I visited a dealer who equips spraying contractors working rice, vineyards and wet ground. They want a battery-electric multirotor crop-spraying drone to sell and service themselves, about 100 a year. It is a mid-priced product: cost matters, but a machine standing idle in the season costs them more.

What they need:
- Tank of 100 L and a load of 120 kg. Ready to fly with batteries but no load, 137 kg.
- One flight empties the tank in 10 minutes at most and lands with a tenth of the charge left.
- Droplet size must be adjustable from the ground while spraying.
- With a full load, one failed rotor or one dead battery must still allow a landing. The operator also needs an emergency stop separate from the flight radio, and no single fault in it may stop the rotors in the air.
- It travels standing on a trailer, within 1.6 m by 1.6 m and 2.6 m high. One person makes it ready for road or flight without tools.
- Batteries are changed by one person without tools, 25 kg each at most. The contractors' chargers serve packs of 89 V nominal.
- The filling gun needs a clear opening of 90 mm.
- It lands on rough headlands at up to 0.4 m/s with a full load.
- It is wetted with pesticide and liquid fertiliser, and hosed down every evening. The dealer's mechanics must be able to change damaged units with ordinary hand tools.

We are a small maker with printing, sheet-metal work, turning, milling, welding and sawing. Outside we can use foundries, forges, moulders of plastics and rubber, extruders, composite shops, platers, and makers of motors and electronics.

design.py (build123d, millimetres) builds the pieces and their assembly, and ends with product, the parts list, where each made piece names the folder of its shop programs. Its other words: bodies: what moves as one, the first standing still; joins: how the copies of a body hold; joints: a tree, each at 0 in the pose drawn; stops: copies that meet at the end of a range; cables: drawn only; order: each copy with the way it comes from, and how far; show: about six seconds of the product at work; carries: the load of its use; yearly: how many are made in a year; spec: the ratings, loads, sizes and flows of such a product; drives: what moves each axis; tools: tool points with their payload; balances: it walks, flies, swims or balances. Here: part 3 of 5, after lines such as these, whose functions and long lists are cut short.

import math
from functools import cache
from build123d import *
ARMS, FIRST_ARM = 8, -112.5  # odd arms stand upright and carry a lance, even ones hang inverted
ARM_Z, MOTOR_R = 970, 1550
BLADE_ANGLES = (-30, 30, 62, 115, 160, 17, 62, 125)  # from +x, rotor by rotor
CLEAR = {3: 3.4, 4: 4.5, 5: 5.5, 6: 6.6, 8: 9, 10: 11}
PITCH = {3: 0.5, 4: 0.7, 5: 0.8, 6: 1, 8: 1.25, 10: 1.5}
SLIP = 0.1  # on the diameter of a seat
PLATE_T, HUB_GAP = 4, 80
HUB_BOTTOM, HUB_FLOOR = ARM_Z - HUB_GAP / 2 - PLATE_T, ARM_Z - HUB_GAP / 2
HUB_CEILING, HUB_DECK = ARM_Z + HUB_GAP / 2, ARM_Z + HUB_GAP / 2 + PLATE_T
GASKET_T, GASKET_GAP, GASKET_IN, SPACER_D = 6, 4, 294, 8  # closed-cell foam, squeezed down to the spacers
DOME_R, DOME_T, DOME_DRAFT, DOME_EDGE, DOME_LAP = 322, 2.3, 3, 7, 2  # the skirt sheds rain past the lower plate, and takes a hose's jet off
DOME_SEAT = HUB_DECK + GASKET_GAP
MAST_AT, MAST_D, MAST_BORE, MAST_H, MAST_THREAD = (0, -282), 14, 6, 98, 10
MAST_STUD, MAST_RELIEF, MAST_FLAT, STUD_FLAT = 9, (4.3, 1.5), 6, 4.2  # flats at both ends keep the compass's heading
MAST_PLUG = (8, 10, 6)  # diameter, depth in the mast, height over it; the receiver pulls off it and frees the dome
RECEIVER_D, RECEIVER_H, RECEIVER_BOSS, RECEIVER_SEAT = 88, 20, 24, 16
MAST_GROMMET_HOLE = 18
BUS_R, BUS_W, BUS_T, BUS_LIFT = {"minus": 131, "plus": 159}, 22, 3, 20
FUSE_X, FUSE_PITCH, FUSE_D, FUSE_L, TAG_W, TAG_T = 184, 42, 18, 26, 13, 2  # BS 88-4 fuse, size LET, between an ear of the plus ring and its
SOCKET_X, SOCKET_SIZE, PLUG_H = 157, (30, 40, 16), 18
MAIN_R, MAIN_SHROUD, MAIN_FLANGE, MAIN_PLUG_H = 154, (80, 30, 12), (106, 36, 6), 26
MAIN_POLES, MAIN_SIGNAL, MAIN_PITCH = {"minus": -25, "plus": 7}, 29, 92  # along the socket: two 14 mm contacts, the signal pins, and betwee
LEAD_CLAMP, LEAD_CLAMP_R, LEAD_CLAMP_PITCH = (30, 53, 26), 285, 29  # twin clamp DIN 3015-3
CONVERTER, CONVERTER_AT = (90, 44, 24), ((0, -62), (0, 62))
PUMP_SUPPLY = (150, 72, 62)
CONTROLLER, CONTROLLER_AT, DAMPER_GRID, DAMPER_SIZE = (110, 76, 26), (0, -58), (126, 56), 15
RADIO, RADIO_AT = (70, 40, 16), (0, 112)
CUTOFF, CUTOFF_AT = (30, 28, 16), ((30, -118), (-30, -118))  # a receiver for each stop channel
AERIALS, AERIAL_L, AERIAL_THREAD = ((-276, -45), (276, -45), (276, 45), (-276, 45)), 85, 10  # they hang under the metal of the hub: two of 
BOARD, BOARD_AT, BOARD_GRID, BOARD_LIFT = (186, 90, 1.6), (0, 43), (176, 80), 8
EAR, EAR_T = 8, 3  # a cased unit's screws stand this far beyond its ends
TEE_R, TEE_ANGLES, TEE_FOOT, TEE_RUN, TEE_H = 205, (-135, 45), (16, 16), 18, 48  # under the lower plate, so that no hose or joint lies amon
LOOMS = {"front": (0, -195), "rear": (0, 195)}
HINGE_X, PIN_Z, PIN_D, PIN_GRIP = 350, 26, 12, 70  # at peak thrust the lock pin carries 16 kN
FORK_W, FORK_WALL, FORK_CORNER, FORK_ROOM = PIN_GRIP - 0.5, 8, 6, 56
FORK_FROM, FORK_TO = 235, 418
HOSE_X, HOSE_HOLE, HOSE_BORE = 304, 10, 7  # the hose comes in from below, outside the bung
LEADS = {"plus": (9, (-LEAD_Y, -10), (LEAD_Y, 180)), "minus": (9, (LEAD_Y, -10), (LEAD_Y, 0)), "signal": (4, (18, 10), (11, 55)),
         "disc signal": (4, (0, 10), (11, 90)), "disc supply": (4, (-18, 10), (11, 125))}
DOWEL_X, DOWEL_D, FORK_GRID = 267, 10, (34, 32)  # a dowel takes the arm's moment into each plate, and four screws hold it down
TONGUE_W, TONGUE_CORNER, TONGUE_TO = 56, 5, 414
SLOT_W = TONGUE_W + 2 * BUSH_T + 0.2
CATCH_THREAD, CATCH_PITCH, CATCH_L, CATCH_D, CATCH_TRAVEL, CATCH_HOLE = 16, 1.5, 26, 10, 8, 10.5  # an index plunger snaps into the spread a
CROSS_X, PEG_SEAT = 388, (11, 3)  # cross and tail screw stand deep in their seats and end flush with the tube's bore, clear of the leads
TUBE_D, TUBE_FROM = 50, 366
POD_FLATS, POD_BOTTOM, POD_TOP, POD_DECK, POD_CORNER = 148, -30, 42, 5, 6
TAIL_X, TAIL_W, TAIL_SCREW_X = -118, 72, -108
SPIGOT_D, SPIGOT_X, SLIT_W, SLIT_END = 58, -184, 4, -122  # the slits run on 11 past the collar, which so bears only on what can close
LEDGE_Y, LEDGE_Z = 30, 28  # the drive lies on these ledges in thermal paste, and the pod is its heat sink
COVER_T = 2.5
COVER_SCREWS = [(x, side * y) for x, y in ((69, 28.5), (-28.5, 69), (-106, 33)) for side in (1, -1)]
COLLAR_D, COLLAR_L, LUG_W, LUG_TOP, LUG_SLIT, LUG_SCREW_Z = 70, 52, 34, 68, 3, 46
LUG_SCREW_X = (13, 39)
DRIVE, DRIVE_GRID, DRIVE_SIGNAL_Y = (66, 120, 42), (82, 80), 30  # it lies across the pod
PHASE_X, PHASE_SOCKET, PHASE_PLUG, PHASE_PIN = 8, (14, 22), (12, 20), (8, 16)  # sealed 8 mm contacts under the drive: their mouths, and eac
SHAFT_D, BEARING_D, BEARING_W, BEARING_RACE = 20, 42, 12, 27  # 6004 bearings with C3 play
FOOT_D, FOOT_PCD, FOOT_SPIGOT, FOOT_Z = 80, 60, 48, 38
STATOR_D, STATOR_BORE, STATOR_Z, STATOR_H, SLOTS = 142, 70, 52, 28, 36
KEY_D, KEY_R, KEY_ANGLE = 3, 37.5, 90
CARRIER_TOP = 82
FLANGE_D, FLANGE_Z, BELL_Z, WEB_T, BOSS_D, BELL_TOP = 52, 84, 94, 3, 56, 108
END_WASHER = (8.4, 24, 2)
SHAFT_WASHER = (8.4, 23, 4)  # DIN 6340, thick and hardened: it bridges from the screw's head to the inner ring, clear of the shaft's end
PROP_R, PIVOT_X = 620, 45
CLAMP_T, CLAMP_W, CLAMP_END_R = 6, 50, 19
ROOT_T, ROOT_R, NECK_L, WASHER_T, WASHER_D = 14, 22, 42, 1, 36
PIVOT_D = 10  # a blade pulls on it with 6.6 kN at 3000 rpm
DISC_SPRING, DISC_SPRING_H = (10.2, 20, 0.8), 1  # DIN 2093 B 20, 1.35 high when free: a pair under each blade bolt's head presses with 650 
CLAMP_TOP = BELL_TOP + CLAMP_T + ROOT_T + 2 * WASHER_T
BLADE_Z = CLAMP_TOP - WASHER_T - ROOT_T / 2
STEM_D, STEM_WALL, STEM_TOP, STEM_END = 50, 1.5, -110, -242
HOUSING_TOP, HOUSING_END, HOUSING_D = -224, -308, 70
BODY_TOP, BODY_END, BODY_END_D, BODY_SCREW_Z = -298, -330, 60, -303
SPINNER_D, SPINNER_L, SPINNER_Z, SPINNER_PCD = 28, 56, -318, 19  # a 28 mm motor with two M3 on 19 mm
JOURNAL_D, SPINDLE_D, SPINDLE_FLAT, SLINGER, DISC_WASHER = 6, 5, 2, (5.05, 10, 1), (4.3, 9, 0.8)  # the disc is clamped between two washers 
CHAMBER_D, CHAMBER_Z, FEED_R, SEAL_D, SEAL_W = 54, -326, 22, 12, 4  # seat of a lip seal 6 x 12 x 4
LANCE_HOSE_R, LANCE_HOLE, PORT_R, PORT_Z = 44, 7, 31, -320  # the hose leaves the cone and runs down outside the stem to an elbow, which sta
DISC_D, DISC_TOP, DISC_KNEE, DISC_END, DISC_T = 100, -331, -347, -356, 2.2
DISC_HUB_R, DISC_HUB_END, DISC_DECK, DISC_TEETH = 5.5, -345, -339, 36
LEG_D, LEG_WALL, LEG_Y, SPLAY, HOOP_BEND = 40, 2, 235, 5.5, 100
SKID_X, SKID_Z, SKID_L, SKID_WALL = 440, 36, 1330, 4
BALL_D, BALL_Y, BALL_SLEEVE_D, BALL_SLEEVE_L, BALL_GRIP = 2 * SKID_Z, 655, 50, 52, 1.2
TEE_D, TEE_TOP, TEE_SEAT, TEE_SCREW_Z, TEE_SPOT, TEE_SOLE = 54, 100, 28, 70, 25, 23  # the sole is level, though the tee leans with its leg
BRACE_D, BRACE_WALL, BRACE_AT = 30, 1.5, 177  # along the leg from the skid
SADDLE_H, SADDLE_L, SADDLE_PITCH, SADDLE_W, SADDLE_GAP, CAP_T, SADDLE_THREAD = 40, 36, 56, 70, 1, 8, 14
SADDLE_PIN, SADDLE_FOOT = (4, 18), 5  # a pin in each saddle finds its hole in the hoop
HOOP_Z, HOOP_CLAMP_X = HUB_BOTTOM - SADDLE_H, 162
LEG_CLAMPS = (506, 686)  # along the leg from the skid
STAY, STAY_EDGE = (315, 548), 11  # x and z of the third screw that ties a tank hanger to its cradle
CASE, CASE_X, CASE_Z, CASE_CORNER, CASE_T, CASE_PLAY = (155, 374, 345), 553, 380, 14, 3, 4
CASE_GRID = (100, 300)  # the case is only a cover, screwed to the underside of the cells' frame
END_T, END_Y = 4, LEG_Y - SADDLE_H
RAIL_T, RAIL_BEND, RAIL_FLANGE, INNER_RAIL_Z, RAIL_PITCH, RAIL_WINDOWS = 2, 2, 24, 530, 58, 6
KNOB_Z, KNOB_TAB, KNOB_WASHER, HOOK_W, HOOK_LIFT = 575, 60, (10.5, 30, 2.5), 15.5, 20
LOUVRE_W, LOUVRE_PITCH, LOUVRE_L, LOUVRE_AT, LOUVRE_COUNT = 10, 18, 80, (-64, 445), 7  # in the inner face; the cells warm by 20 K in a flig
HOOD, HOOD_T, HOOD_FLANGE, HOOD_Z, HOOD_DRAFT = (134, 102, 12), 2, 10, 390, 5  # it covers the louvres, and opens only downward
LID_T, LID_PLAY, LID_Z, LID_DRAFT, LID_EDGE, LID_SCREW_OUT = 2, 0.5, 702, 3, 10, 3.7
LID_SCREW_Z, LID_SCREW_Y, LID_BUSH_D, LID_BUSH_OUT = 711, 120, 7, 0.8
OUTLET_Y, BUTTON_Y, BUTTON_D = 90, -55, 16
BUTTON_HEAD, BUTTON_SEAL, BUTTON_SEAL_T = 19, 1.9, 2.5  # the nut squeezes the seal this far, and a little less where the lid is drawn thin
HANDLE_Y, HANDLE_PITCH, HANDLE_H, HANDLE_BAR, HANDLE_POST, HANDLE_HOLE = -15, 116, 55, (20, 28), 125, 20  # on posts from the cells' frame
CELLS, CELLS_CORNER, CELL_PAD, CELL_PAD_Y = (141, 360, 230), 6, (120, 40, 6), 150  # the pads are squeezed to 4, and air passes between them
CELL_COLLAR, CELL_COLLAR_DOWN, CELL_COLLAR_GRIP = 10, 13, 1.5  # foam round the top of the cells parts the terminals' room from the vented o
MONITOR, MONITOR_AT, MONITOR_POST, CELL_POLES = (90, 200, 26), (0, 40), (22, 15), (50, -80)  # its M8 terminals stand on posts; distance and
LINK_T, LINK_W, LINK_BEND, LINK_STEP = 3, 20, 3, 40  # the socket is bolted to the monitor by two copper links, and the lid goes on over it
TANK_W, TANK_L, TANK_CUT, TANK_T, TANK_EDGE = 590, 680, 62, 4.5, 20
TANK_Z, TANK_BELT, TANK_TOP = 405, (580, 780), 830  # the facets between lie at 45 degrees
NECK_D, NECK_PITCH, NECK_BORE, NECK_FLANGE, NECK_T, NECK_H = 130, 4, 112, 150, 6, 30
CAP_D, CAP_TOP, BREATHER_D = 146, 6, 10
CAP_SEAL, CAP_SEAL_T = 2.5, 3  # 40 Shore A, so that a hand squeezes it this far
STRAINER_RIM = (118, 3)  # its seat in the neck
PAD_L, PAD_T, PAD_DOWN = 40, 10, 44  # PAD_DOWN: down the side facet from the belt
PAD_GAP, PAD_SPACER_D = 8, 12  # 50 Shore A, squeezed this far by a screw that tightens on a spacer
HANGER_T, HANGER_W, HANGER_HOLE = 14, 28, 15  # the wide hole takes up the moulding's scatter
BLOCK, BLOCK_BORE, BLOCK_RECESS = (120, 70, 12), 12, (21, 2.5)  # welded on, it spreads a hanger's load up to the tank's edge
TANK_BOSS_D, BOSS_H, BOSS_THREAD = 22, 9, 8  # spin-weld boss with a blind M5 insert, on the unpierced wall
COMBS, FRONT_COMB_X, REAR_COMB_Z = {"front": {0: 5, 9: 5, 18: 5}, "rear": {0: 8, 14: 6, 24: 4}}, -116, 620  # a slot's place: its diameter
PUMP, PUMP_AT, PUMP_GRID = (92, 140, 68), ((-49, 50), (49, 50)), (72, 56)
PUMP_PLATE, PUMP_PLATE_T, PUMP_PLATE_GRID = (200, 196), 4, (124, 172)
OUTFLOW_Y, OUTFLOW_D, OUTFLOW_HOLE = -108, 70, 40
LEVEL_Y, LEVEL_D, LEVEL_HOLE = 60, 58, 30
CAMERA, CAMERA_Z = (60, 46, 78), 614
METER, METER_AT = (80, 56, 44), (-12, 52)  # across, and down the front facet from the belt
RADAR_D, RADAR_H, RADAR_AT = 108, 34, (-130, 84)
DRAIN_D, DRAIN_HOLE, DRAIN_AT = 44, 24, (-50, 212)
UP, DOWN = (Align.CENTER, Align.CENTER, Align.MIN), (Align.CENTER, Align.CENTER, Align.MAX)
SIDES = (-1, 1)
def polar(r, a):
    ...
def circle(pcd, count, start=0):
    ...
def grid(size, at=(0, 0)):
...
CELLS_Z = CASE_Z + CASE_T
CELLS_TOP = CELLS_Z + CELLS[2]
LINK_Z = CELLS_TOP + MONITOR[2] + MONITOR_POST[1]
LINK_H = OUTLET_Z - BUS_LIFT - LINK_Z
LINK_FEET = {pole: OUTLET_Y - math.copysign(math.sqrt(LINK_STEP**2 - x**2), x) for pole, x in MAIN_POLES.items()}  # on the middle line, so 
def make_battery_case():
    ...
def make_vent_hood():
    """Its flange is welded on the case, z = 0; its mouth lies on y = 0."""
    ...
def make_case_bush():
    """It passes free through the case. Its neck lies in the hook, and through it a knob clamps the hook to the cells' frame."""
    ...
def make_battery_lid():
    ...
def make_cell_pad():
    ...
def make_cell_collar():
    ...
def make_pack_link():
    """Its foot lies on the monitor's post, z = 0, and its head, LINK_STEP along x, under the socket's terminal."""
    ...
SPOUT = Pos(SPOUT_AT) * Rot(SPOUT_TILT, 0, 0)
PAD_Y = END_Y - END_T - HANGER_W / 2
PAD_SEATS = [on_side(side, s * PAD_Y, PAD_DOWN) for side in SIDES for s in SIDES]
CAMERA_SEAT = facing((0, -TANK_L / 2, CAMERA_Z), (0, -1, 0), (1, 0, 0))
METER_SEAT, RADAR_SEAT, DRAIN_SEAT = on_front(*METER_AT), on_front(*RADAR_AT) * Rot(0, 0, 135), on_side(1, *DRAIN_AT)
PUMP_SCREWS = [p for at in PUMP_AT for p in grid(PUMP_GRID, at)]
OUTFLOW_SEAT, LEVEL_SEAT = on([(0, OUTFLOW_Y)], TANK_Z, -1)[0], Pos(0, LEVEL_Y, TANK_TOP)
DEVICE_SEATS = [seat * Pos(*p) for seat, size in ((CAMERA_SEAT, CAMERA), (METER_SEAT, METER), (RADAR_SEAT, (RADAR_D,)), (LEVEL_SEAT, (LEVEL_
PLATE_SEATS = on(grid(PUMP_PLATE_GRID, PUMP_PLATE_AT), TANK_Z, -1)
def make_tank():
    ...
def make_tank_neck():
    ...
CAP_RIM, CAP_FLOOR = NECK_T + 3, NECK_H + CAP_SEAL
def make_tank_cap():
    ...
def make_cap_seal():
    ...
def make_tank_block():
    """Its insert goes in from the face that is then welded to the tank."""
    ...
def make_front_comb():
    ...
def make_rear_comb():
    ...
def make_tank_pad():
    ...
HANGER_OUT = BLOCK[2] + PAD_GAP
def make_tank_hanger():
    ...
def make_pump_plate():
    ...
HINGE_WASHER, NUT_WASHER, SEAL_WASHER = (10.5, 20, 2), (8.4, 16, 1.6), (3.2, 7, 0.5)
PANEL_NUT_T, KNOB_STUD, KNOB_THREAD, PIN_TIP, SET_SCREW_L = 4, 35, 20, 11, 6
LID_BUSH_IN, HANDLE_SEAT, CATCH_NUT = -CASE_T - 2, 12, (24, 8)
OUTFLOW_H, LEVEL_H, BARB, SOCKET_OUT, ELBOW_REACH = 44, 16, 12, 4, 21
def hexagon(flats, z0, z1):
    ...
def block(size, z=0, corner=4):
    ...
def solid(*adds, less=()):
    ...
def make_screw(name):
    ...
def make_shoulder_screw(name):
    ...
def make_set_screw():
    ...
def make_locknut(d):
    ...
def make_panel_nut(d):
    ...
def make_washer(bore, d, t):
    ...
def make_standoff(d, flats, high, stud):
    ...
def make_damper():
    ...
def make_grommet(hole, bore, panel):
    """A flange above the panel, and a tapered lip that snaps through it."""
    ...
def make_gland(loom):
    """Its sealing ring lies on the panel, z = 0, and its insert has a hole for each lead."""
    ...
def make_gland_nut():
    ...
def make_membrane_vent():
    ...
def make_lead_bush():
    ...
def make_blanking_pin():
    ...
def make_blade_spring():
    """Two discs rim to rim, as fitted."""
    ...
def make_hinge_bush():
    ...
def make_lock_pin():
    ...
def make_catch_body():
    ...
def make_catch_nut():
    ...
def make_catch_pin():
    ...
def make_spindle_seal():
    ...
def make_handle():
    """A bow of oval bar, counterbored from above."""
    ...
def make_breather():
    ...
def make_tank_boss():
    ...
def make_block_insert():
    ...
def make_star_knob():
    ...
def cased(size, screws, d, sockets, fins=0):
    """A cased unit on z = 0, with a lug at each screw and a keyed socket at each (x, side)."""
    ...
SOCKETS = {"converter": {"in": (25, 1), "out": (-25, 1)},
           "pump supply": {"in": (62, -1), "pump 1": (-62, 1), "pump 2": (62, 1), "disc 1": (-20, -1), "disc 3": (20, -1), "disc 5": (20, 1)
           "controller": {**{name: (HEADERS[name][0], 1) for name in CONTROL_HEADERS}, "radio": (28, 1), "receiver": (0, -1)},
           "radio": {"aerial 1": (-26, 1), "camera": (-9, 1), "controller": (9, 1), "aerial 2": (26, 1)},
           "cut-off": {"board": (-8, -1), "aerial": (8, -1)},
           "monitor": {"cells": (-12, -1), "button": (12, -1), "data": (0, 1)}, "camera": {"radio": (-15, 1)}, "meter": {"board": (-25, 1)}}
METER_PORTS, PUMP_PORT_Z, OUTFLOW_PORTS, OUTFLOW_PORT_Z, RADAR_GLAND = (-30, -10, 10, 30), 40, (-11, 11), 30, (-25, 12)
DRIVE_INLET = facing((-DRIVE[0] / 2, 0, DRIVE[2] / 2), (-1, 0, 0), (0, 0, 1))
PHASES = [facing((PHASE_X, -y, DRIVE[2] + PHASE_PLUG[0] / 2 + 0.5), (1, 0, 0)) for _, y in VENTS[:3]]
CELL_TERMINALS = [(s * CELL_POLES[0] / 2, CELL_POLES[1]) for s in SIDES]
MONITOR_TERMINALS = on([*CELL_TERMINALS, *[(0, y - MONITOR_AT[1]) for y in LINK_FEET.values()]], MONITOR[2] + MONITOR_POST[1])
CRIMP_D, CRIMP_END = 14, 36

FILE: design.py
def barb(at, way):
    return facing(at, way) * rod(8, -4, BARB)


def make_drive():
    """Hangs from its lugs on z = 0. Its power and signal sockets face the tube, and its phase sockets lie along its free face."""
    signal = DRIVE_INLET * Pos(0, -DRIVE_SIGNAL_Y) * Box(8, 10, 2 * SOCKET_OUT)
    return solid(cased(DRIVE, DRIVE_SCREWS, 4, {}), signal, *drillings(*PHASE_SOCKET, PHASES),
                 less=[DRIVE_INLET * plug_tongue(12), *drillings(PHASE_PIN[0], PHASE_PIN[1] + 1, PHASES)])


def make_phase_plug():
    return solid(rod(PHASE_PLUG[0], 0, PHASE_PLUG[1]), rod(PHASE_PIN[0], 0, -PHASE_PIN[1]))


def make_converter():
    return cased(CONVERTER, ears(CONVERTER), 4, SOCKETS["converter"], 4)


def make_pump_supply():
    return cased(PUMP_SUPPLY, ears(PUMP_SUPPLY), 4, SOCKETS["pump supply"], 6)


def make_flight_controller():
    return cased(CONTROLLER, grid(DAMPER_GRID), 4, SOCKETS["controller"], 8)


def make_radio():
    return cased(RADIO, ears(RADIO), 4, SOCKETS["radio"])


def make_cutoff():
    return cased(CUTOFF, ears(CUTOFF), 4, SOCKETS["cut-off"])


def make_aerial():
    return turned([(0, -10), (AERIAL_THREAD / 2, -10), (AERIAL_THREAD / 2, 0), (7, 0), (7, 12), (5, 16), (4, AERIAL_L, 3), (0, AERIAL_L)])


def make_monitor():
    d, high = MONITOR_POST
    return solid(cased(MONITOR, ears(MONITOR), 4, SOCKETS["monitor"], 9), *drillings(d, high + 4, MONITOR_TERMINALS), less=drillings(8, TERMINAL_L, MONITOR_TERMINALS))


def make_cell_lug():
    """Its barrel points along x."""
    return solid(Pos(5, 0) * block((30, LINK_W, LINK_T), 0, 8), facing((CRIMP_END, 0, CRIMP_D / 2 + 0.5), (1, 0, 0)) * rod(CRIMP_D, 0, -22), less=[rod(CLEAR[8], 0, LINK_T)])


def make_camera():
    return cased((*CAMERA[:2], CAMERA[2] - 8), ears(CAMERA), 5, SOCKETS["camera"])


def make_camera_front():
    z = CAMERA[2] - 8
    return solid(block((*CAMERA[:2], 4), z), rod(30, z, CAMERA[2]), less=[rod(22, CAMERA[2] - 2, CAMERA[2])])


def make_flow_meter():
    return solid(cased(METER, ears(METER), 5, SOCKETS["meter"]), *[barb((x, -METER[1] / 2, METER[2] / 2), (0, -1, 0)) for x in METER_PORTS],
                 *[Pos(s * METER[0] / 4, 0) * rod(34, METER[2], METER[2] + 8) for s in SIDES])


def make_radar():
    r, reach = RADAR_D / 2, RADAR_D / 2 + EAR
    return solid(turned([(0, 0), (r, 0), (r, RADAR_H - 10), (r - 4, RADAR_H - 3), (r - 16, RADAR_H), (0, RADAR_H)]), block((2 * reach + 16, 18, EAR_T), 0, 8),
                 barb((*polar(r - 6, RADAR_GLAND[0]), RADAR_GLAND[1]), (*polar(1, RADAR_GLAND[0]), 0)),
                 less=drillings(CLEAR[5], EAR_T, on(ears((RADAR_D,)), EAR_T)))


def make_pump():
    """Hangs from its feet on z = 0: the motor lies between the valve head and the drive."""
    w, length, high = PUMP
    along = facing((0, 0, high / 2 + 2), (0, 1, 0))
    return solid(block((PUMP_GRID[0] + 14, PUMP_GRID[1] + 14, EAR_T)), block((44, 90, 20)), along * rod(high - 6, -length / 2 + 30, length / 2 - 25),
                 *[Pos(0, y) * block((wide, 28, high - 4), 4, 8) for y, wide in ((14 - length / 2, w), (length / 2 - 14, w - 22))],
                 *[barb((0, s * length / 2, PUMP_PORT_Z), (0, s, 0)) for s in SIDES], less=drillings(CLEAR[4], EAR_T, on(grid(PUMP_GRID), EAR_T)))


def make_outflow():
    """The filter stands inside the tank, its cup outside."""
    r = OUTFLOW_D / 2
    return solid(turned([(0, -45), (OUTFLOW_HOLE / 2 - 3, -45), (OUTFLOW_HOLE / 2, -TANK_T), (OUTFLOW_HOLE / 2, 0), (r, 0), (r, OUTFLOW_H - 6), (r - 6, OUTFLOW_H), (0, OUTFLOW_H)]),
                 *[barb((x, r - 2, OUTFLOW_PORT_Z), (0, 1, 0)) for x in OUTFLOW_PORTS])


def make_drain():
    return solid(rod(DRAIN_D, 0, 8), hexagon(28, 8, 20), rod(DRAIN_HOLE, 0, -TANK_T))


def make_level_sensor():
    deep, lugs = TANK_TOP - TANK_Z - 20, BOSS_H + EAR_T
    return solid(rod(LEVEL_D - 8, 0, LEVEL_H), block((LEVEL_D + 2 * EAR + 16, 18, EAR_T), BOSS_H, 8), rod(LEVEL_HOLE - 0.2, 0, -12), rod(8, 0, -deep),
                 rod(LEVEL_HOLE - 3, 35 - deep, 5 - deep), less=drillings(CLEAR[5], EAR_T, on(ears((LEVEL_D,)), lugs)))


def make_strainer():
    r, rim, z = NECK_BORE / 2 - 0.3, STRAINER_RIM[0] / 2 - 0.3, NECK_H - STRAINER_RIM[1]
    return turned([(rim, z + 2.4), (rim, z), (r, z), (r, z - 20), (r - 14, -75), (0, -75), (0, -74), (r - 15, -74), (r - 1.5, z - 20), (r - 1.5, z + 2.4)])


SET_SCREW = facing((0, RECEIVER_BOSS / 2, -RECEIVER_SEAT / 2 - 1), (0, 1, 0))

def make_receiver():
    """It slides onto the mast, whose top is z = 0, and so onto its plug; a set screw on the flat holds its heading."""
    r, boss, under = RECEIVER_D / 2, RECEIVER_BOSS / 2, -2
    body = turned([(0, -RECEIVER_SEAT), (boss, -RECEIVER_SEAT), (boss, under), (r - 4, under), (r, under + 4), (r, under + RECEIVER_H - 8), (r - 10, under + RECEIVER_H - 2), (0, under + RECEIVER_H)])
    socket = rod(MAST_D + SLIP, 0, -RECEIVER_SEAT) - Pos(0, MAST_FLAT + SLIP + MAST_D / 2) * Box(MAST_D, MAST_D, 4 * RECEIVER_SEAT)
    return solid(body, less=[socket, rod(MAST_PLUG[0], 0, MAST_PLUG[2] + 0.5), SET_SCREW * rod(4, 1, -boss)])


def make_power_button():
    return solid(rod(BUTTON_HEAD, 0, 2), rod(BUTTON_D, 0, -14), rod(13, -14, -24), less=[Pos(0, 0, 1.7) * tube(13, 1.5, 1)])


def lug(a, b, z, t):
    """A flat terminal from a to its screw at b."""
    with BuildPart() as part:
        with BuildSketch(Plane.XY.offset(z)):
            SlotCenterPoint(((a[0] + b[0]) / 2, (a[1] + b[1]) / 2), b, TAG_W)
            with Locations(b):
                Circle(CLEAR[6] / 2, mode=Mode.SUBTRACT)
        extrude(amount=t)
    return part.part


def plug_tongue(deep):
    return Pos(2, 0) * block((16, SOCKET_SIZE[1] - 8, deep), -deep, 4)


def make_arm_socket():
    """Origin on the hub's axis, level with the top of the rings. It bridges the plus ring, from the minus ring to the fuse."""
    half = SOCKET_SIZE[0] / 2
    crank = Pos(SOCKET_X + half + 1.5, 0, -BUS_T) * Box(4, TAG_W, BUS_T + TAG_T, align=UP)
    plus = lug((SOCKET_X + half + TAG_W / 2, 0), BRANCH["fused"], -BUS_T, BUS_T)
    return solid(Pos(SOCKET_X, 0) * block(SOCKET_SIZE), lug((SOCKET_X - half, 0), BRANCH["minus"], 0, TAG_T), crank, plus,
                 less=[Pos(SOCKET_X, 0, SOCKET_SIZE[2]) * plug_tongue(12)])


def make_arm_plug():
    return solid(block((*SOCKET_SIZE[:2], PLUG_H)), plug_tongue(11))


def make_arm_fuse():
    return solid(facing((0, 0, TAG_T / 2), (0, 1, 0)) * rod(FUSE_D, -FUSE_L / 2, FUSE_L / 2), *[lug((0, 0), at, 0, TAG_T) for at in circle(FUSE_PITCH, 2, 90)])


MAIN_CONTACTS, MAIN_DEPTH, TERMINAL_L = {**dict.fromkeys(MAIN_POLES.values(), 20), MAIN_SIGNAL: 12}, 20, 10  # place: diameter over the insulation
MAIN_THREADS = [(8, TERMINAL_L, on([(x, 0) for x in MAIN_POLES.values()], -BUS_LIFT, -1)), (5, MAIN_FLANGE[2], on(MAIN_SCREWS))]


def make_main_socket():
    """Its flange lies on the inside of the panel, z = 0, and its shroud looks out through a window."""
    top = MAIN_SHROUD[2]
    terminals = [Pos(x, 0) * rod(d + 4, 0, -BUS_LIFT if d > 12 else -12) for x, d in MAIN_CONTACTS.items()]
    bores = [Pos(x, 0) * rod(d, top, top - MAIN_DEPTH) for x, d in MAIN_CONTACTS.items()]
    return solid(block(MAIN_SHROUD, 0, 6), block(MAIN_FLANGE, -MAIN_FLANGE[2], 8), *terminals, less=[*bores, *[hole for threads in MAIN_THREADS for hole in drillings(*threads)]])


def make_main_plug():
    latches = [Pos(0, s * (MAIN_SHROUD[1] / 2 + 2), -6) * Box(20, 3, MAIN_PLUG_H, align=UP) for s in SIDES]
    return solid(block((MAIN_SHROUD[0], MAIN_SHROUD[1] + 4, MAIN_PLUG_H), 0, 6), *latches, *[Pos(x, 0) * rod(d - 0.2, 0, 1 - MAIN_DEPTH) for x, d in MAIN_CONTACTS.items()])


def make_lead_clamp():
    long, _, high = LEAD_CLAMP
    return solid(block(LEAD_CLAMP, 0, 3), less=[rod(CLEAR[6], 0, high), *[facing((0, s * LEAD_CLAMP_PITCH / 2, high / 2), (1, 0, 0)) * rod(14, -long, long) for s in SIDES]])


STACK_THREADS = [(10, KNOB_THREAD, [facing((0, s * CELLS[1] / 2, KNOB_Z - CASE_Z - CASE_T), (0, s, 0)) for s in SIDES]), (4, 8, on(ears(MONITOR, MONITOR_AT), CELLS[2])),
                 (8, 14, on(HANDLE_POSTS, CELLS[2])), (5, 9, on(grid(CASE_GRID), 0, -1))]


def make_cell_stack():
    """The outside of its frame: the knobs screw into the end plates, monitor and handle posts into the top plate, and the case onto the bottom."""
    with BuildPart() as part:
        add(block(CELLS, corner=CELLS_CORNER))
        chamfer(part.faces().sort_by(Axis.Z)[0].edges(), 3)
        add([hole for threads in STACK_THREADS for hole in drillings(*threads)], mode=Mode.SUBTRACT)
    return part.part


def make_lid_bush():
    """Pressed in from inside the case, so that its screw draws it home; its tip is a spacer for lid or rail."""
    return solid(rod(LID_BUSH_D, LID_BUSH_OUT, -CASE_T), rod(10, -CASE_T, LID_BUSH_IN), less=[rod(4, LID_BUSH_OUT, LID_BUSH_IN)])


def make_hose_tee():
    across = facing((0, 0, TEE_RUN), (0, 1, 0))
    return solid(cased((*TEE_FOOT, 8), ears(TEE_FOOT), 4, {}), rod(15, 0, TEE_H), across * rod(13, -24, 24),
                 less=[rod(8.2, TEE_H, TEE_H - 18), rod(5, TEE_RUN, TEE_H), across * rod(6.2, -24, 24)])


def make_hose_fitting():
    """An elbow that swivels on its stud."""
    high = LANCE_HOSE_R - PORT_R
    branch = facing((0, 0, high), (1, 0, 0))
    return solid(hexagon(10, 0, 4), rod(6, 0, -5), rod(12.4, 4, high), branch * rod(12.8, -6.4, ELBOW_REACH), less=[rod(3, -5, high), branch * rod(3, -1.5, 4), branch * rod(6.2, 4, ELBOW_REACH)])


# ================================================================ where each copy stands
def each(frames, *locals_):
    return [frame * local for frame in frames for local in locals_]


HERE = Location()
ROOTS = [Pos(0, 0, ARM_Z) * Rot(0, 0, a) for a in ARM_ANGLES]
PODS = [root * Pos(MOTOR_R, 0, 0) * Rot(180 * (k % 2), 0, 0) for k, root in enumerate(ROOTS)]
UPRIGHT, INVERTED = PODS[::2], PODS[1::2]
ROTORS = [pod * Rot(0, 0, (blade_angle - a) * (-1) ** k) for k, (pod, blade_angle, a) in enumerate(zip(PODS, BLADE_ANGLES, ARM_ANGLES))]
BLADES = [Rot(0, 0, a) * Pos(PIVOT_X, 0, BLADE_Z) for a in (0, 180)]
BEARINGS = [Pos(0, 0, FOOT_Z), Pos(0, 0, CARRIER_TOP - BEARING_W)]
COLLAR = Pos(SPIGOT_X + 1, 0, 0)
HALVES = [Rot(0, 0, 180), HERE]  # the left side is the right one turned round
LEGS = [half * Pos(SKID_X, s * LEG_Y, SKID_Z) * Rot(0, -SPLAY, 0) for half, turn in zip(HALVES, SIDES) for s in (-turn, turn)]  # front and rear, left then right
LEG_ENDS = [-1, 1, -1, 1]
HUB_CLAMPS = [facing((x, y, HOOP_Z), (1, 0, 0), (0, -1, 0)) for x, y in grid((2 * HOOP_CLAMP_X, 2 * LEG_Y))]
CRADLE_CLAMPS = [leg * Pos(0, 0, along) * Rot(0, 0, 90 - 90 * end * turn) for leg, end, turn in zip(LEGS, LEG_ENDS, (-1, -1, 1, 1)) for along in LEG_CLAMPS]
CLAMPS = HUB_CLAMPS + CRADLE_CLAMPS
PACKS = [Pos(s * CASE_X, 0, 0) for s in SIDES]
CASES = each(HALVES, Pos(CASE_X, 0, 0))
BUS_Z = HUB_FLOOR + BUS_LIFT
BUS_TOP = BUS_Z + BUS_T
ARM_SOCKETS = [Rot(0, 0, a) * Pos(0, 0, BUS_TOP) for a in ARM_ANGLES]
HUB_SOCKETS, PACK_SOCKETS = each(HALVES, *on([(MAIN_R, 0)], HUB_FLOOR, -1)), [pack * Pos(0, OUTLET_Y, OUTLET_Z) * half for pack, half in zip(PACKS, HALVES[::-1])]
LINKS = [facing(foot, (0, 0, 1), (head - foot).normalized()) for pack, socket in zip(PACKS, PACK_SOCKETS) for pole, x in MAIN_POLES.items()
         for foot, head in [((pack * Pos(0, LINK_FEET[pole], LINK_Z)).position, (socket * Pos(x, 0, LINK_Z - OUTLET_Z)).position)]]
CELL_LUGS = each(PACKS, *[Pos(*MONITOR_AT, LINK_Z) * Pos(*at) * Rot(0, 0, -90) for at in CELL_TERMINALS])
BUNGS, DRIVES = each(ROOTS, Plane.YZ.offset(FORK_FROM).location), each(PODS, *on([(0, 0)], LEDGE_Z, -1))
CATCHES = each(ROOTS, on_cheek(CATCH_AT, -SLOT_W / 2 - CATCH_L))
PUMP_Z = TANK_Z - BOSS_H - PUMP_PLATE_T
RAISED, RECEIVER_AT = Pos(0, 0, BOSS_H), Pos(*MAST_AT, HUB_DECK + MAST_H)
STAYS = [facing((s * STAY[0], end * END_Y, STAY[1]), (0, end, 0)) for s in SIDES for end in SIDES]
HANGER_GRIP = END_T + HANGER_W


def on_shoulder(x, end, across):
    """On the tank's upper facet, at the front or the rear."""
    half = (TANK_TOP - TANK_BELT[1]) / 2
    return facing((x, end * (TANK_L / 2 - half), TANK_TOP - half), (0, end, 1), (across, 0, 0))


PLACES = {
    "Lower plate": [Pos(0, 0, HUB_BOTTOM)], "Upper plate": [Pos(0, 0, HUB_CEILING)], "Tray": [Pos(0, 0, HUB_CEILING)], "Post": on(POSTS, HUB_FLOOR), "Root fork": ROOTS,
    "Plate screw": on(ROOT_SCREWS, HUB_BOTTOM, -1) + on(ROOT_SCREWS, HUB_DECK), "Post screw": on(POSTS, HUB_BOTTOM, -1) + on(POSTS, HUB_DECK),
    "Fork dowel": on(DOWELS, HUB_FLOOR + FORK_WALL, -1) + on(DOWELS, HUB_CEILING - FORK_WALL),
    "Dome gasket": [Pos(0, 0, HUB_DECK)], "Dome spacer": on(DOME_SCREWS, HUB_DECK), "Dome": [Pos(0, 0, HUB_FLOOR - DOME_LAP)], "Dome screw": on(DOME_SCREWS, DOME_SEAT + DOME_T),
    "Mast": on([MAST_AT], HUB_DECK), "Mast nut": on([MAST_AT], HUB_CEILING, -1), "Mast grommet": on([MAST_AT], DOME_SEAT + DOME_T),
    "Mast plug": [RECEIVER_AT], "Receiver": [RECEIVER_AT], "Set screw": [RECEIVER_AT * SET_SCREW],
    "Bus standoff": on(BUS_SCREWS, HUB_FLOOR), "Plus ring": [Pos(0, 0, BUS_Z)], "Minus ring": [Pos(0, 0, BUS_Z)],
    "Arm socket": ARM_SOCKETS, "Arm plug": each(ARM_SOCKETS, Pos(SOCKET_X, 0, SOCKET_SIZE[2])), "Arm fuse": each(ARM_SOCKETS, Pos(FUSE_X, -FUSE_PITCH / 2)),
    "Bus screw": on(BUS_SCREWS, BUS_TOP + TAG_T), "Terminal screw": on(sum(MAIN_TERMINALS.values(), []), BUS_TOP), "Tap screw": on(sum(BUS_TAPS.values(), []), BUS_TOP),
    "Main socket": HUB_SOCKETS + PACK_SOCKETS, "Main plug": each(HUB_SOCKETS + PACK_SOCKETS, Pos(0, 0, MAIN_SHROUD[2])),
    "Socket screw": each(HUB_SOCKETS, *on(MAIN_SCREWS, PLATE_T)) + each(PACK_SOCKETS, *on(MAIN_SCREWS, LID_T)),
    "Lead clamp": on(LEAD_CLAMPS, HUB_BOTTOM, -1), "Lead clamp screw": on(LEAD_CLAMPS, HUB_BOTTOM - LEAD_CLAMP[2], -1),
    "Converter": [Pos(*at, HUB_FLOOR) * Rot(0, 0, 180 * (at[1] < 0)) for at in CONVERTER_AT], "Pump supply": [Pos(0, 0, HUB_FLOOR)],
    "Unit screw": on(CONVERTER_SCREWS, HUB_FLOOR + EAR_T) + on(TEE_SCREWS, HUB_BOTTOM - EAR_T, -1) + on(TRAY_UNIT_SCREWS, HUB_DECK + EAR_T),
    "Hose tee": [Rot(0, 0, a) * Pos(TEE_R, 0, HUB_BOTTOM) * Rot(180, 0, 0) for a in TEE_ANGLES], "Hose grommet": on(HOSE_HOLES[::2], HUB_BOTTOM, -1),
    **{f"{loom.capitalize()} gland": [Pos(*at, HUB_BOTTOM) * Rot(0, 180, 0)] for loom, at in LOOMS.items()}, "Gland nut": on(LOOMS.values(), HUB_FLOOR),
    "Hub wall": [root * Rot(0, 0, 180 / ARMS) for root in ROOTS], "Membrane vent": on(LOWER_TAPS[8], HUB_BOTTOM, -1),
    "Aerial": on(AERIALS, HUB_BOTTOM, -1), "Aerial nut": on(AERIALS, HUB_FLOOR), "Cut-off receiver": on(CUTOFF_AT, HUB_DECK),
    "Damper": on(grid(DAMPER_GRID, CONTROLLER_AT), HUB_DECK), "Flight controller": on([CONTROLLER_AT], HUB_DECK + DAMPER_SIZE),
    "Controller screw": on(grid(DAMPER_GRID, CONTROLLER_AT), HUB_DECK + DAMPER_SIZE + EAR_T), "Radio": on([RADIO_AT], HUB_DECK),
    "Board standoff": on(BOARD_SCREWS, HUB_DECK), "Hub board": on([BOARD_AT], HUB_DECK + BOARD_LIFT),
    "Board screw": on(BOARD_SCREWS, HUB_DECK + BOARD_LIFT + BOARD[2]),
    # arms
    "Arm sleeve": ROOTS, "Hinge bush": each(ROOTS, *[facing((HINGE_X, s * TONGUE_W / 2, PIN_Z), (0, s, 0)) for s in SIDES]),
    "Hinge bolt": each(ROOTS, facing((HINGE_X, FORK_W / 2, PIN_Z), (0, 1, 0))), "Hinge washer": each(ROOTS, facing((HINGE_X, FORK_W / 2 - PIN_GRIP, PIN_Z), (0, -1, 0))),
    "Hinge nut": each(ROOTS, facing((HINGE_X, FORK_W / 2 - PIN_GRIP - HINGE_WASHER[2], PIN_Z), (0, -1, 0))),
    "Lock pin": each(ROOTS, facing((HINGE_X, FORK_W / 2, -PIN_Z), (0, 1, 0), (0, 0, 1))),
    "Arm nut": each(ROOTS, facing((FORK_TO, 0, 0), (1, 0, 0))), "Catch body": CATCHES, "Catch pin": CATCHES, "Catch nut": each(ROOTS, on_cheek(CATCH_AT, -FORK_W / 2)),
    "Fork bung": BUNGS, "Blanking pin": each(BUNGS[1::2], *on([LEADS[name][1] for name in ("disc signal", "disc supply")], SLEEVE_END, -1)),
    "Lead bush": each(ROOTS, facing((SLOT_X, 0, 0), (-1, 0, 0))),
    "Arm tube": each(ROOTS[::2], Pos(TUBE_FROM, 0, 0)), "Stiff tube": each(ROOTS[1::2], Pos(TUBE_FROM, 0, 0)),
    "Cross screw": each(ROOTS, Pos(CROSS_X, 0, TONGUE_H / 2 - PEG_SEAT[1])),
    "Pod": PODS, "Pod light": each(PODS, *LIGHTS), "Tail screw": each(PODS, Pos(TAIL_SCREW_X, 0, POD_TOP - PEG_SEAT[1])), "Pod collar": each(PODS, COLLAR),
    "Collar screw": each(PODS, *[COLLAR * facing((x, LUG_W / 2, LUG_SCREW_Z), (0, 1, 0)) for x in LUG_SCREW_X]),
    "Drive": DRIVES, "Drive screw": each(PODS, *on(DRIVE_SCREWS, LEDGE_Z - EAR_T, -1)), "Drive plug": each(DRIVES, DRIVE_INLET), "Phase plug": each(DRIVES, *PHASES),
    "Pod cover": each(INVERTED, Pos(0, 0, POD_BOTTOM - COVER_T)), "Cover screw": each(PODS, *on(COVER_SCREWS, POD_BOTTOM - COVER_T, -1)),
    # motors and propellers
    "Stator carrier": PODS, "Foot screw": each(PODS, *on(FOOT_SCREWS, POD_TOP - POD_DECK, -1)), "Stator": PODS,
    "Stator pin": each(PODS, Pos(*KEY_AT, STATOR_Z - KEY_DEPTH)), "Bearing outer ring": each(PODS, *BEARINGS), "Bearing inner ring": each(PODS, *BEARINGS),
    "Bearing spacer": each(ROTORS, Pos(0, 0, FOOT_Z + BEARING_W)),
    "Rotor shaft": ROTORS, "Shaft washer": each(ROTORS, *on([(0, 0)], FOOT_Z, -1)), "Shaft screw": each(ROTORS, *on([(0, 0)], FOOT_Z - SHAFT_WASHER[2], -1)),
    "Rotor bell": ROTORS, "Magnet ring": ROTORS, "Lower clamp": ROTORS, "Upper clamp": each(ROTORS, Pos(0, 0, CLAMP_TOP)),
    "Propeller screw": each(ROTORS, *on(PROP_SCREWS, CLAMP_TOP + CLAMP_T)), "Upper blade": each(ROTORS[::2], *BLADES), "Lower blade": each(ROTORS[1::2], *BLADES),
    "Blade washer": each(ROTORS, *on(PIVOTS, BELL_TOP + CLAMP_T), *on(PIVOTS, CLAMP_TOP - WASHER_T)),
    "Blade spring": each(ROTORS, *on(PIVOTS, CLAMP_TOP + CLAMP_T)), "Blade bolt": each(ROTORS, *on(PIVOTS, CLAMP_TOP + CLAMP_T + 2 * DISC_SPRING_H)),
    "Nut washer": each(ROTORS, *on(PIVOTS, BELL_TOP, -1)), "Blade nut": each(ROTORS, *on(PIVOTS, BELL_TOP - NUT_WASHER[2], -1)),
    # lances
    "Lance cone": UPRIGHT, "Lance stem": each(UPRIGHT, Pos(0, 0, STEM_END)), "Nozzle housing": UPRIGHT, "Nozzle body": UPRIGHT,
    "Housing screw": each(UPRIGHT, *[facing((0, w[1] * HOUSING_D / 2, BODY_SCREW_Z), w) for w in BODY_SCREW_WAYS]),
    "Hose fitting": each(UPRIGHT, PORT), "Spindle seal": each(UPRIGHT, Pos(0, 0, SPINNER_Z - SEAL_W)), "Slinger": each(UPRIGHT, Pos(0, 0, DISC_TOP)),
    "Atomiser motor": UPRIGHT, "Atomiser spindle": UPRIGHT, "Sealing washer": each(UPRIGHT, *on(SPINNER_SCREWS, CHAMBER_Z, -1)),
    "Atomiser screw": each(UPRIGHT, *on(SPINNER_SCREWS, CHAMBER_Z - SEAL_WASHER[2], -1)), "Atomiser disc": UPRIGHT,
    "Disc washer": each(UPRIGHT, *on([(0, 0)], DISC_HUB_END, -1)), "Disc nut": each(UPRIGHT, *on([(0, 0)], DISC_HUB_END - DISC_WASHER[2], -1)),
    # landing gear
    "Leg hoop": each(HALVES[::-1], Pos(0, -LEG_Y, 0)), "Skid": [Pos(s * SKID_X, 0, SKID_Z) * Rot(0, -s * SPLAY, 0) for s in SIDES], "Skid tee": LEGS,
    "Tee screw": each(LEGS, *[facing((TEE_SPOT, 0, z), (1, 0, 0)) for z in (TEE_SCREW_Z, 0)]),
    "Skid cap": [facing((x, y, SKID_Z), (0, y, 0)) for x, y in grid((2 * SKID_X, 2 * BALL_Y))],
    "Brace": [Pos(0, s * LEG_Y, on_leg(BRACE_AT)[1]) for s in SIDES],
    "Brace foot": [facing((s * on_leg(BRACE_AT)[0], end * LEG_Y, on_leg(BRACE_AT)[1]), (-s, 0, 0), (0, 0, 1)) for s in SIDES for end in SIDES],
    "Brace sleeve": each(LEGS, facing((LEG_D / 2 + STRUT_OUT - STRUT_L, 0, BRACE_AT), (1, 0, 0))),
    "Brace screw": each(LEGS, facing((LEG_D / 2 + STRUT_OUT, 0, BRACE_AT), (1, 0, 0))), "Clamp saddle": CLAMPS, "Clamp cap": CLAMPS,
    "Saddle pin": each(CLAMPS, SADDLE_PIN_AT), "Clamp screw": each(CLAMPS, *CAP_SCREWS), "Saddle screw": each(HUB_CLAMPS + CRADLE_CLAMPS[1::2], *clamp_holes(-SADDLE_H - END_T, -1)),
    "Hanger screw": [facing((s * x, end * (END_Y - HANGER_GRIP), z), (0, -end, 0)) for s in SIDES for end in SIDES for x, z in HANGER_SCREWS], "Stay nut": STAYS,
    # cradles and batteries
    "Cradle end": [Pos(0, end * (END_Y - END_T / 2), 0) * half * Rot(90, 0, 0) for half in HALVES for end in SIDES],
    "Outer rail": each(HALVES, Pos(RAIL_X["outer"], 0, 0) * Rot(0, 0, -90)), "Inner rail": each(HALVES, Pos(RAIL_X["inner"], 0, 0) * Rot(0, 0, 90)),
    "Rail screw": each(HALVES, *[facing((x, s * (RAIL_L["inner"] / 2 - RAIL_T), z), (0, -s, 0)) for s in SIDES for x, z in RAIL_TAPS]),
    "Battery case": CASES, "Case screw": each(CASES, *CASE_SCREWS), "Lid bush": each(CASES, *LID_SCREWS, *GUARD_SEATS),
    "Guard screw": each(CASES, *[at * Pos(0, 0, LID_BUSH_OUT + RAIL_T) for at in GUARD_SEATS]), "Case bush": each(PACKS, *KNOB_SEATS),
    "Knob washer": each(PACKS, *[at * Pos(0, 0, CASE_PLAY + END_T) for at in KNOB_SEATS]),
    "Battery knob": each(PACKS, *[at * Pos(0, 0, CASE_PLAY + END_T + KNOB_WASHER[2]) for at in KNOB_SEATS]),
    "Cell stack": each(PACKS, Pos(0, 0, CELLS_Z)), "Monitor": each(PACKS, Pos(*MONITOR_AT, CELLS_TOP)), "Monitor screw": each(PACKS, *on(ears(MONITOR, MONITOR_AT), CELLS_TOP + EAR_T)),
    "Cell pad": each(PACKS, *[facing((x, y, CELLS_Z + CELLS[2] / 2), (x, 0, 0), (0, 0, 1)) for x, y in grid((CELLS[0], 2 * CELL_PAD_Y))],
                     *[facing((0, s * CELLS[1] / 2, CELLS_Z + CELLS[2] / 2), (0, s, 0), (1, 0, 0)) for s in SIDES]),
    "Cell collar": each(PACKS, Pos(0, 0, CELLS_TOP - CELL_COLLAR_DOWN)), "Vent hood": each(CASES, facing((-CASE[0] / 2, LOUVRE_AT[0], HOOD_Z), (-1, 0, 0), (0, -1, 0))),
    "Cell lug": CELL_LUGS, "Pack link": LINKS,
    "Link screw": each(LINKS, *on([(LINK_STEP, 0)], LINK_H - LINK_T, -1)) + each(LINKS + CELL_LUGS, Pos(0, 0, LINK_T)),
    "Battery lid": PACKS, "Lid screw": each(PACKS, *[at * Pos(0, 0, LID_SCREW_OUT) for at in LID_SCREWS]),
    "Power button": each(PACKS, Pos(0, BUTTON_Y, HOLLOW_Z + LID_T + BUTTON_SEAL)), "Button seal": each(PACKS, Pos(0, BUTTON_Y, HOLLOW_Z + LID_T + BUTTON_SEAL - BUTTON_SEAL_T)),
    "Button nut": each(PACKS, *on([(0, BUTTON_Y)], HOLLOW_Z, -1)),
    "Handle post": each(PACKS, *on(HANDLE_POSTS, CELLS_TOP)), "Post grommet": each(PACKS, *on(HANDLE_POSTS, HOLLOW_Z + LID_T)),
    "Handle": each(PACKS, Pos(0, HANDLE_Y, CELLS_TOP + HANDLE_POST)), "Handle screw": each(PACKS, *on(HANDLE_POSTS, CELLS_TOP + HANDLE_POST + HANDLE_SEAT)),
    # tank
    "Tank": [HERE], "Tank neck": [SPOUT], "Strainer": [SPOUT], "Tank cap": [SPOUT], "Cap seal": [SPOUT * Pos(0, 0, CAP_FLOOR - CAP_SEAL_T)],
    "Breather": [SPOUT * Pos(0, 0, CAP_FLOOR + CAP_TOP)], "Tank block": PAD_SEATS, "Block insert": PAD_SEATS, "Tank pad": each(PAD_SEATS, Pos(0, 0, HANGER_OUT - PAD_T)),
    "Tank spacer": each(PAD_SEATS, Pos(0, 0, BLOCK[2])),
    "Tank washer": each(PAD_SEATS, Pos(0, 0, HANGER_OUT + HANGER_T)), "Tank screw": each(PAD_SEATS, Pos(0, 0, HANGER_OUT + HANGER_T + END_WASHER[2])),
    "Front comb": [on_shoulder(FRONT_COMB_X, -1, -1)],
    "Rear comb": [at for (x, _), s in zip(PUMP_AT, SIDES) for at in (on_shoulder(x, 1, -s), facing((x, TANK_L / 2, REAR_COMB_Z), (0, 1, 0), (-s, 0, 0)))],
    "Tank hanger": [Pos(0, end * PAD_Y, 0) * half for half in HALVES for end in SIDES],

    "Tank boss": DEVICE_SEATS + PLATE_SEATS, "Device screw": each(DEVICE_SEATS, Pos(0, 0, BOSS_H + EAR_T)) + each(PLATE_SEATS, Pos(0, 0, BOSS_H + PUMP_PLATE_T)),
    "Camera": [CAMERA_SEAT * RAISED], "Camera front": [CAMERA_SEAT * RAISED], "Flow meter": [METER_SEAT * RAISED], "Radar": [RADAR_SEAT * RAISED],
    "Outflow": [OUTFLOW_SEAT], "Drain": [DRAIN_SEAT], "Level sensor": [LEVEL_SEAT],
    "Pump plate": [Pos(0, 0, PUMP_Z)], "Pump": on(PUMP_AT, PUMP_Z, -1), "Pump screw": on(PUMP_SCREWS, PUMP_Z - EAR_T, -1),
}


def copies(name, piece=None):
    piece = make_screw(name) if piece is None else piece
    return [at * piece for at in PLACES[name]]


if __name__ == "__main__":
    assembly = Compound(children=[
        *copies("Lower plate", make_lower_plate()),  # Lower plate
        *copies("Upper plate", make_upper_plate()),  # Upper plate
        *copies("Tray", make_tray()),  # Tray
        *copies("Post", make_post()),  # Post
        *copies("Root fork", make_root_fork()),  # Root fork
        *copies("Plate screw"),  # Plate screw
        *copies("Post screw"),  # Post screw
        *copies("Fork dowel", rod(DOWEL_D, 0, PLATE_T + FORK_WALL)),  # Fork dowel
        *copies("Dome spacer", make_washer(4.3, SPACER_D, GASKET_GAP)),  # Dome spacer
        *copies("Dome gasket", make_dome_gasket()),  # Dome gasket
        *copies("Dome", make_dome()),  # Dome
        *copies("Dome screw"),  # Dome screw
        *copies("Mast", make_mast()),  # Mast
        *copies("Mast nut", make_panel_nut(MAST_THREAD)),  # Mast nut
        *copies("Mast plug", rod(MAST_PLUG[0] - SLIP, -MAST_PLUG[1], MAST_PLUG[2])),  # Mast plug
        *copies("Mast grommet", make_grommet(MAST_GROMMET_HOLE, MAST_D - 0.5, DOME_T)),  # Mast grommet
        *copies("Receiver", make_receiver()),  # Receiver
        *copies("Set screw", make_set_screw()),  # Set screw
        *copies("Bus standoff", make_standoff(6, 13, BUS_LIFT, 6)),  # Bus standoff
        *copies("Plus ring", make_plus_ring()),  # Plus ring
        *copies("Minus ring", make_minus_ring()),  # Minus ring
        *copies("Arm socket", make_arm_socket()),  # Arm socket
        *copies("Arm plug", make_arm_plug()),  # Arm plug
        *copies("Arm fuse", make_arm_fuse()),  # Arm fuse
        *copies("Bus screw"),  # Bus screw
        *copies("Terminal screw"),  # Terminal screw
        *copies("Tap screw"),  # Tap screw
        *copies("Main socket", make_main_socket()),  # Main socket
        *copies("Main plug", make_main_plug()),  # Main plug
        *copies("Socket screw"),  # Socket screw
        *copies("Lead clamp", make_lead_clamp()),  # Lead clamp
        *copies("Lead clamp screw"),  # Lead clamp screw
        *copies("Converter", make_converter()),  # Converter
        *copies("Pump supply", make_pump_supply()),  # Pump supply
        *copies("Unit screw"),  # Unit screw
        *copies("Hose tee", make_hose_tee()),  # Hose tee
        *copies("Front gland", make_gland("front")),  # Front gland
        *copies("Rear gland", make_gland("rear")),  # Rear gland
        *copies("Gland nut", make_gland_nut()),  # Gland nut
        *copies("Membrane vent", make_membrane_vent()),  # Membrane vent
        *copies("Hub wall", make_hub_wall()),  # Hub wall
        *copies("Hose grommet", make_grommet(HOSE_HOLE, HOSE_BORE, PLATE_T + FORK_WALL)),  # Hose grommet
        *copies("Damper", make_damper()),  # Damper
        *copies("Flight controller", make_flight_controller()),  # Flight controller
        *copies("Controller screw"),  # Controller screw
        *copies("Radio", make_radio()),  # Radio
        *copies("Cut-off receiver", make_cutoff()),  # Cut-off receiver
        *copies("Aerial", make_aerial()),  # Aerial
        *copies("Aerial nut", make_panel_nut(AERIAL_THREAD)),  # Aerial nut
        *copies("Board standoff", make_standoff(3, 5.5, BOARD_LIFT, 6)),  # Board standoff
        *copies("Hub board", make_hub_board()),  # Hub board
        *copies("Board screw"),  # Board screw
        *copies("Arm sleeve", make_arm_sleeve()),  # Arm sleeve
        *copies("Hinge bush", make_hinge_bush()),  # Hinge bush
        *copies("Hinge bolt", make_shoulder_screw("Hinge bolt")),  # Hinge bolt
        *copies("Hinge washer", make_washer(*HINGE_WASHER)),  # Hinge washer
        *copies("Hinge nut", make_locknut(10)),  # Hinge nut
        *copies("Lock pin", make_lock_pin()),  # Lock pin
        *copies("Arm nut", make_arm_nut()),  # Arm nut
        *copies("Catch body", make_catch_body()),  # Catch body
        *copies("Catch pin", make_catch_pin()),  # Catch pin
        *copies("Catch nut", make_catch_nut()),  # Catch nut
        *copies("Fork bung", make_fork_bung()),  # Fork bung
        *copies("Blanking pin", make_blanking_pin()),  # Blanking pin
        *copies("Lead bush", make_lead_bush()),  # Lead bush
        *copies("Arm tube", arm_tube("Arm tube")),  # Arm tube
        *copies("Stiff tube", arm_tube("Stiff tube")),  # Stiff tube
        *copies("Cross screw"),  # Cross screw
        *copies("Pod", make_pod()),  # Pod
        *copies("Pod light", make_pod_light()),  # Pod light
        *copies("Tail screw"),  # Tail screw
        *copies("Pod collar", make_pod_collar()),  # Pod collar
        *copies("Collar screw"),  # Collar screw
        *copies("Drive", make_drive()),  # Drive
        *copies("Drive screw"),  # Drive screw
        *copies("Drive plug", make_arm_plug()),  # Drive plug
        *copies("Phase plug", make_phase_plug()),  # Phase plug
        *copies("Pod cover", make_pod_cover()),  # Pod cover
        *copies("Cover screw"),  # Cover screw
        *copies("Stator carrier", make_stator_carrier()),  # Stator carrier
        *copies("Foot screw"),  # Foot screw
        *copies("Stator", make_stator()),  # Stator
        *copies("Stator pin", rod(KEY_D, 0, 2 * KEY_DEPTH)),  # Stator pin
        *copies("Bearing outer ring", make_washer(BEARING_RACE + 0.1, BEARING_D, BEARING_W)),  # Bearing outer ring
        *copies("Bearing inner ring", make_washer(SHAFT_D, BEARING_RACE, BEARING_W)),  # Bearing inner ring
        *copies("Bearing spacer", make_bearing_spacer()),  # Bearing spacer
        *copies("Rotor shaft", make_rotor_shaft()),  # Rotor shaft
        *copies("Shaft washer", make_washer(*SHAFT_WASHER)),  # Shaft washer
        *copies("Shaft screw"),  # Shaft screw
        *copies("Rotor bell", make_rotor_bell()),  # Rotor bell
        *copies("Magnet ring", make_magnet_ring()),  # Magnet ring
        *copies("Lower clamp", make_lower_clamp()),  # Lower clamp
        *copies("Upper clamp", make_upper_clamp()),  # Upper clamp
        *copies("Propeller screw"),  # Propeller screw
        *copies("Upper blade", make_upper_blade()),  # Upper blade
        *copies("Lower blade", make_lower_blade()),  # Lower blade
        *copies("Blade washer", make_washer(PIVOT_D + 0.2, WASHER_D, WASHER_T)),  # Blade washer
        *copies("Blade bolt", make_shoulder_screw("Blade bolt")),  # Blade bolt
        *copies("Blade spring", make_blade_spring()),  # Blade spring
        *copies("Nut washer", make_washer(*NUT_WASHER)),  # Nut washer
        *copies("Blade nut", make_locknut(8)),  # Blade nut
        *copies("Lance cone", make_lance_cone()),  # Lance cone
        *copies("Lance stem", make_lance_stem()),  # Lance stem
        *copies("Nozzle housing", make_nozzle_housing()),  # Nozzle housing
        *copies("Nozzle body", make_nozzle_body()),  # Nozzle body
        *copies("Housing screw"),  # Housing screw
        *copies("Hose fitting", make_hose_fitting()),  # Hose fitting
        *copies("Spindle seal", make_spindle_seal()),  # Spindle seal
        *copies("Atomiser motor", make_atomiser_motor()),  # Atomiser motor
        *copies("Atomiser spindle", make_atomiser_spindle()),  # Atomiser spindle
        *copies("Sealing washer", make_washer(*SEAL_WASHER)),  # Sealing washer
        *copies("Atomiser screw"),  # Atomiser screw
        *copies("Slinger", make_washer(*SLINGER)),  # Slinger
        *copies("Atomiser disc", make_atomiser_disc()),  # Atomiser disc
        *copies("Disc washer", make_washer(*DISC_WASHER)),  # Disc washer
        *copies("Disc nut", make_locknut(4)),  # Disc nut
        *copies("Leg hoop", make_leg_hoop()),  # Leg hoop
        *copies("Skid", make_skid()),  # Skid
        *copies("Skid tee", make_skid_tee()),  # Skid tee
        *copies("Tee screw"),  # Tee screw
        *copies("Skid cap", make_skid_cap()),  # Skid cap
        *copies("Brace", make_brace()),  # Brace
        *copies("Brace foot", make_brace_foot()),  # Brace foot
        *copies("Brace sleeve", make_brace_sleeve()),  # Brace sleeve
        *copies("Brace screw"),  # Brace screw
        *copies("Clamp saddle", make_clamp_saddle()),  # Clamp saddle
        *copies("Saddle pin", rod(SADDLE_PIN[0], 0, SADDLE_PIN[1])),  # Saddle pin
        *copies("Clamp cap", make_clamp_cap()),  # Clamp cap
        *copies("Clamp screw"),  # Clamp screw
        *copies("Saddle screw"),  # Saddle screw
        *copies("Hanger screw"),  # Hanger screw
        *copies("Stay nut", make_locknut(6)),  # Stay nut
        *copies("Cradle end", make_cradle_end()),  # Cradle end
        *copies("Outer rail", make_outer_rail()),  # Outer rail
        *copies("Inner rail", make_inner_rail()),  # Inner rail
        *copies("Rail screw"),  # Rail screw
        *copies("Battery case", make_battery_case()),  # Battery case
        *copies("Vent hood", make_vent_hood()),  # Vent hood
        *copies("Case screw"),  # Case screw
        *copies("Guard screw"),  # Guard screw
        *copies("Case bush", make_case_bush()),  # Case bush
        *copies("Knob washer", make_washer(*KNOB_WASHER)),  # Knob washer
        *copies("Battery knob", make_star_knob()),  # Battery knob
        *copies("Cell stack", make_cell_stack()),  # Cell stack
        *copies("Monitor", make_monitor()),  # Monitor
        *copies("Monitor screw"),  # Monitor screw
        *copies("Lid bush", make_lid_bush()),  # Lid bush
        *copies("Cell pad", make_cell_pad()),  # Cell pad
        *copies("Cell collar", make_cell_collar()),  # Cell collar
        *copies("Cell lug", make_cell_lug()),  # Cell lug
        *copies("Pack link", make_pack_link()),  # Pack link
        *copies("Link screw"),  # Link screw
        *copies("Battery lid", make_battery_lid()),  # Battery lid
        *copies("Lid screw"),  # Lid screw
        *copies("Power button", make_power_button()),  # Power button
        *copies("Button seal", make_washer(BUTTON_D + SLIP, BUTTON_HEAD, BUTTON_SEAL_T)),  # Button seal
        *copies("Button nut", make_panel_nut(BUTTON_D)),  # Button nut
        *copies("Handle post", make_standoff(8, 13, HANDLE_POST, 12)),  # Handle post
        *copies("Post grommet", make_grommet(HANDLE_HOLE, 14.5, LID_T)),  # Post grommet
        *copies("Handle", make_handle()),  # Handle
        *copies("Handle screw"),  # Handle screw
        *copies("Tank", make_tank()),  # Tank
        *copies("Tank neck", make_tank_neck()),  # Tank neck
        *copies("Strainer", make_strainer()),  # Strainer
        *copies("Tank cap", make_tank_cap()),  # Tank cap
        *copies("Cap seal", make_cap_seal()),  # Cap seal
        *copies("Breather", make_breather()),  # Breather
        *copies("Tank block", make_tank_block()),  # Tank block
        *copies("Block insert", make_block_insert()),  # Block insert
        *copies("Front comb", make_front_comb()),  # Front comb
        *copies("Rear comb", make_rear_comb()),  # Rear comb
        *copies("Tank spacer", make_washer(END_WASHER[0], PAD_SPACER_D, PAD_GAP + HANGER_T)),  # Tank spacer
        *copies("Tank washer", make_washer(*END_WASHER)),  # Tank washer
        *copies("Tank pad", make_tank_pad()),  # Tank pad
        *copies("Tank screw"),  # Tank screw
        *copies("Tank hanger", make_tank_hanger()),  # Tank hanger
        *copies("Tank boss", make_tank_boss()),  # Tank boss
        *copies("Device screw"),  # Device screw
        *copies("Camera", make_camera()),  # Camera
        *copies("Camera front", make_camera_front()),  # Camera front
        *copies("Flow meter", make_flow_meter()),  # Flow meter
        *copies("Radar", make_radar()),  # Radar
        *copies("Outflow", make_outflow()),  # Outflow
        *copies("Drain", make_drain()),  # Drain
        *copies("Level sensor", make_level_sensor()),  # Level sensor
        *copies("Pump plate", make_pump_plate()),  # Pump plate
        *copies("Pump", make_pump()),  # Pump
        *copies("Pump screw"),  # Pump screw
    ])


# ================================================================ the product
def all_of(*pieces):
    return [f"{piece}-{i + 1}" for piece in pieces for i in range(len(PLACES[piece]))]


def share(k, of, *pieces):
    """The copies of these pieces that belong to the k-th of several like units."""
    return [f"{piece}-{i + 1}" for piece in pieces for n in [len(PLACES[piece]) // of] for i in range(k * n, (k + 1) * n)]


def place(copy):
    piece, _, number = copy.rpartition("-")
    return PLACES[piece][int(number) - 1]


def point(frame, *at):
    return [round(v, 3) for v in (frame * Pos(*at)).position]


def way(frame, *along):
    return [round(v, 6) + 0.0 for v in ((frame * Pos(*along)).position - frame.position).normalized()]


def made(material, finish, **more):
    return {"material": material, "finish": finish, **more}


def bought(name, material, finish, grams, *threads, **more):
    return {"bought": name, "material": material, "finish": finish, "grams": grams, **({"threads": list(threads)} if threads else {}), **more}


def thread(d, frame, z0, z1, male=False, pitch=None):
    return {"male": male, "d": d, "pitch": pitch or PITCH[d], "from": point(frame, 0, 0, z0), "to": point(frame, 0, 0, z1)}


AL61, AL75, AL52, BLACK, WHITE = "aluminium 6061-T6", "aluminium 7075-T6", "aluminium 5052-H32", "#26282c anodised", "#e4e4e0 plastic"
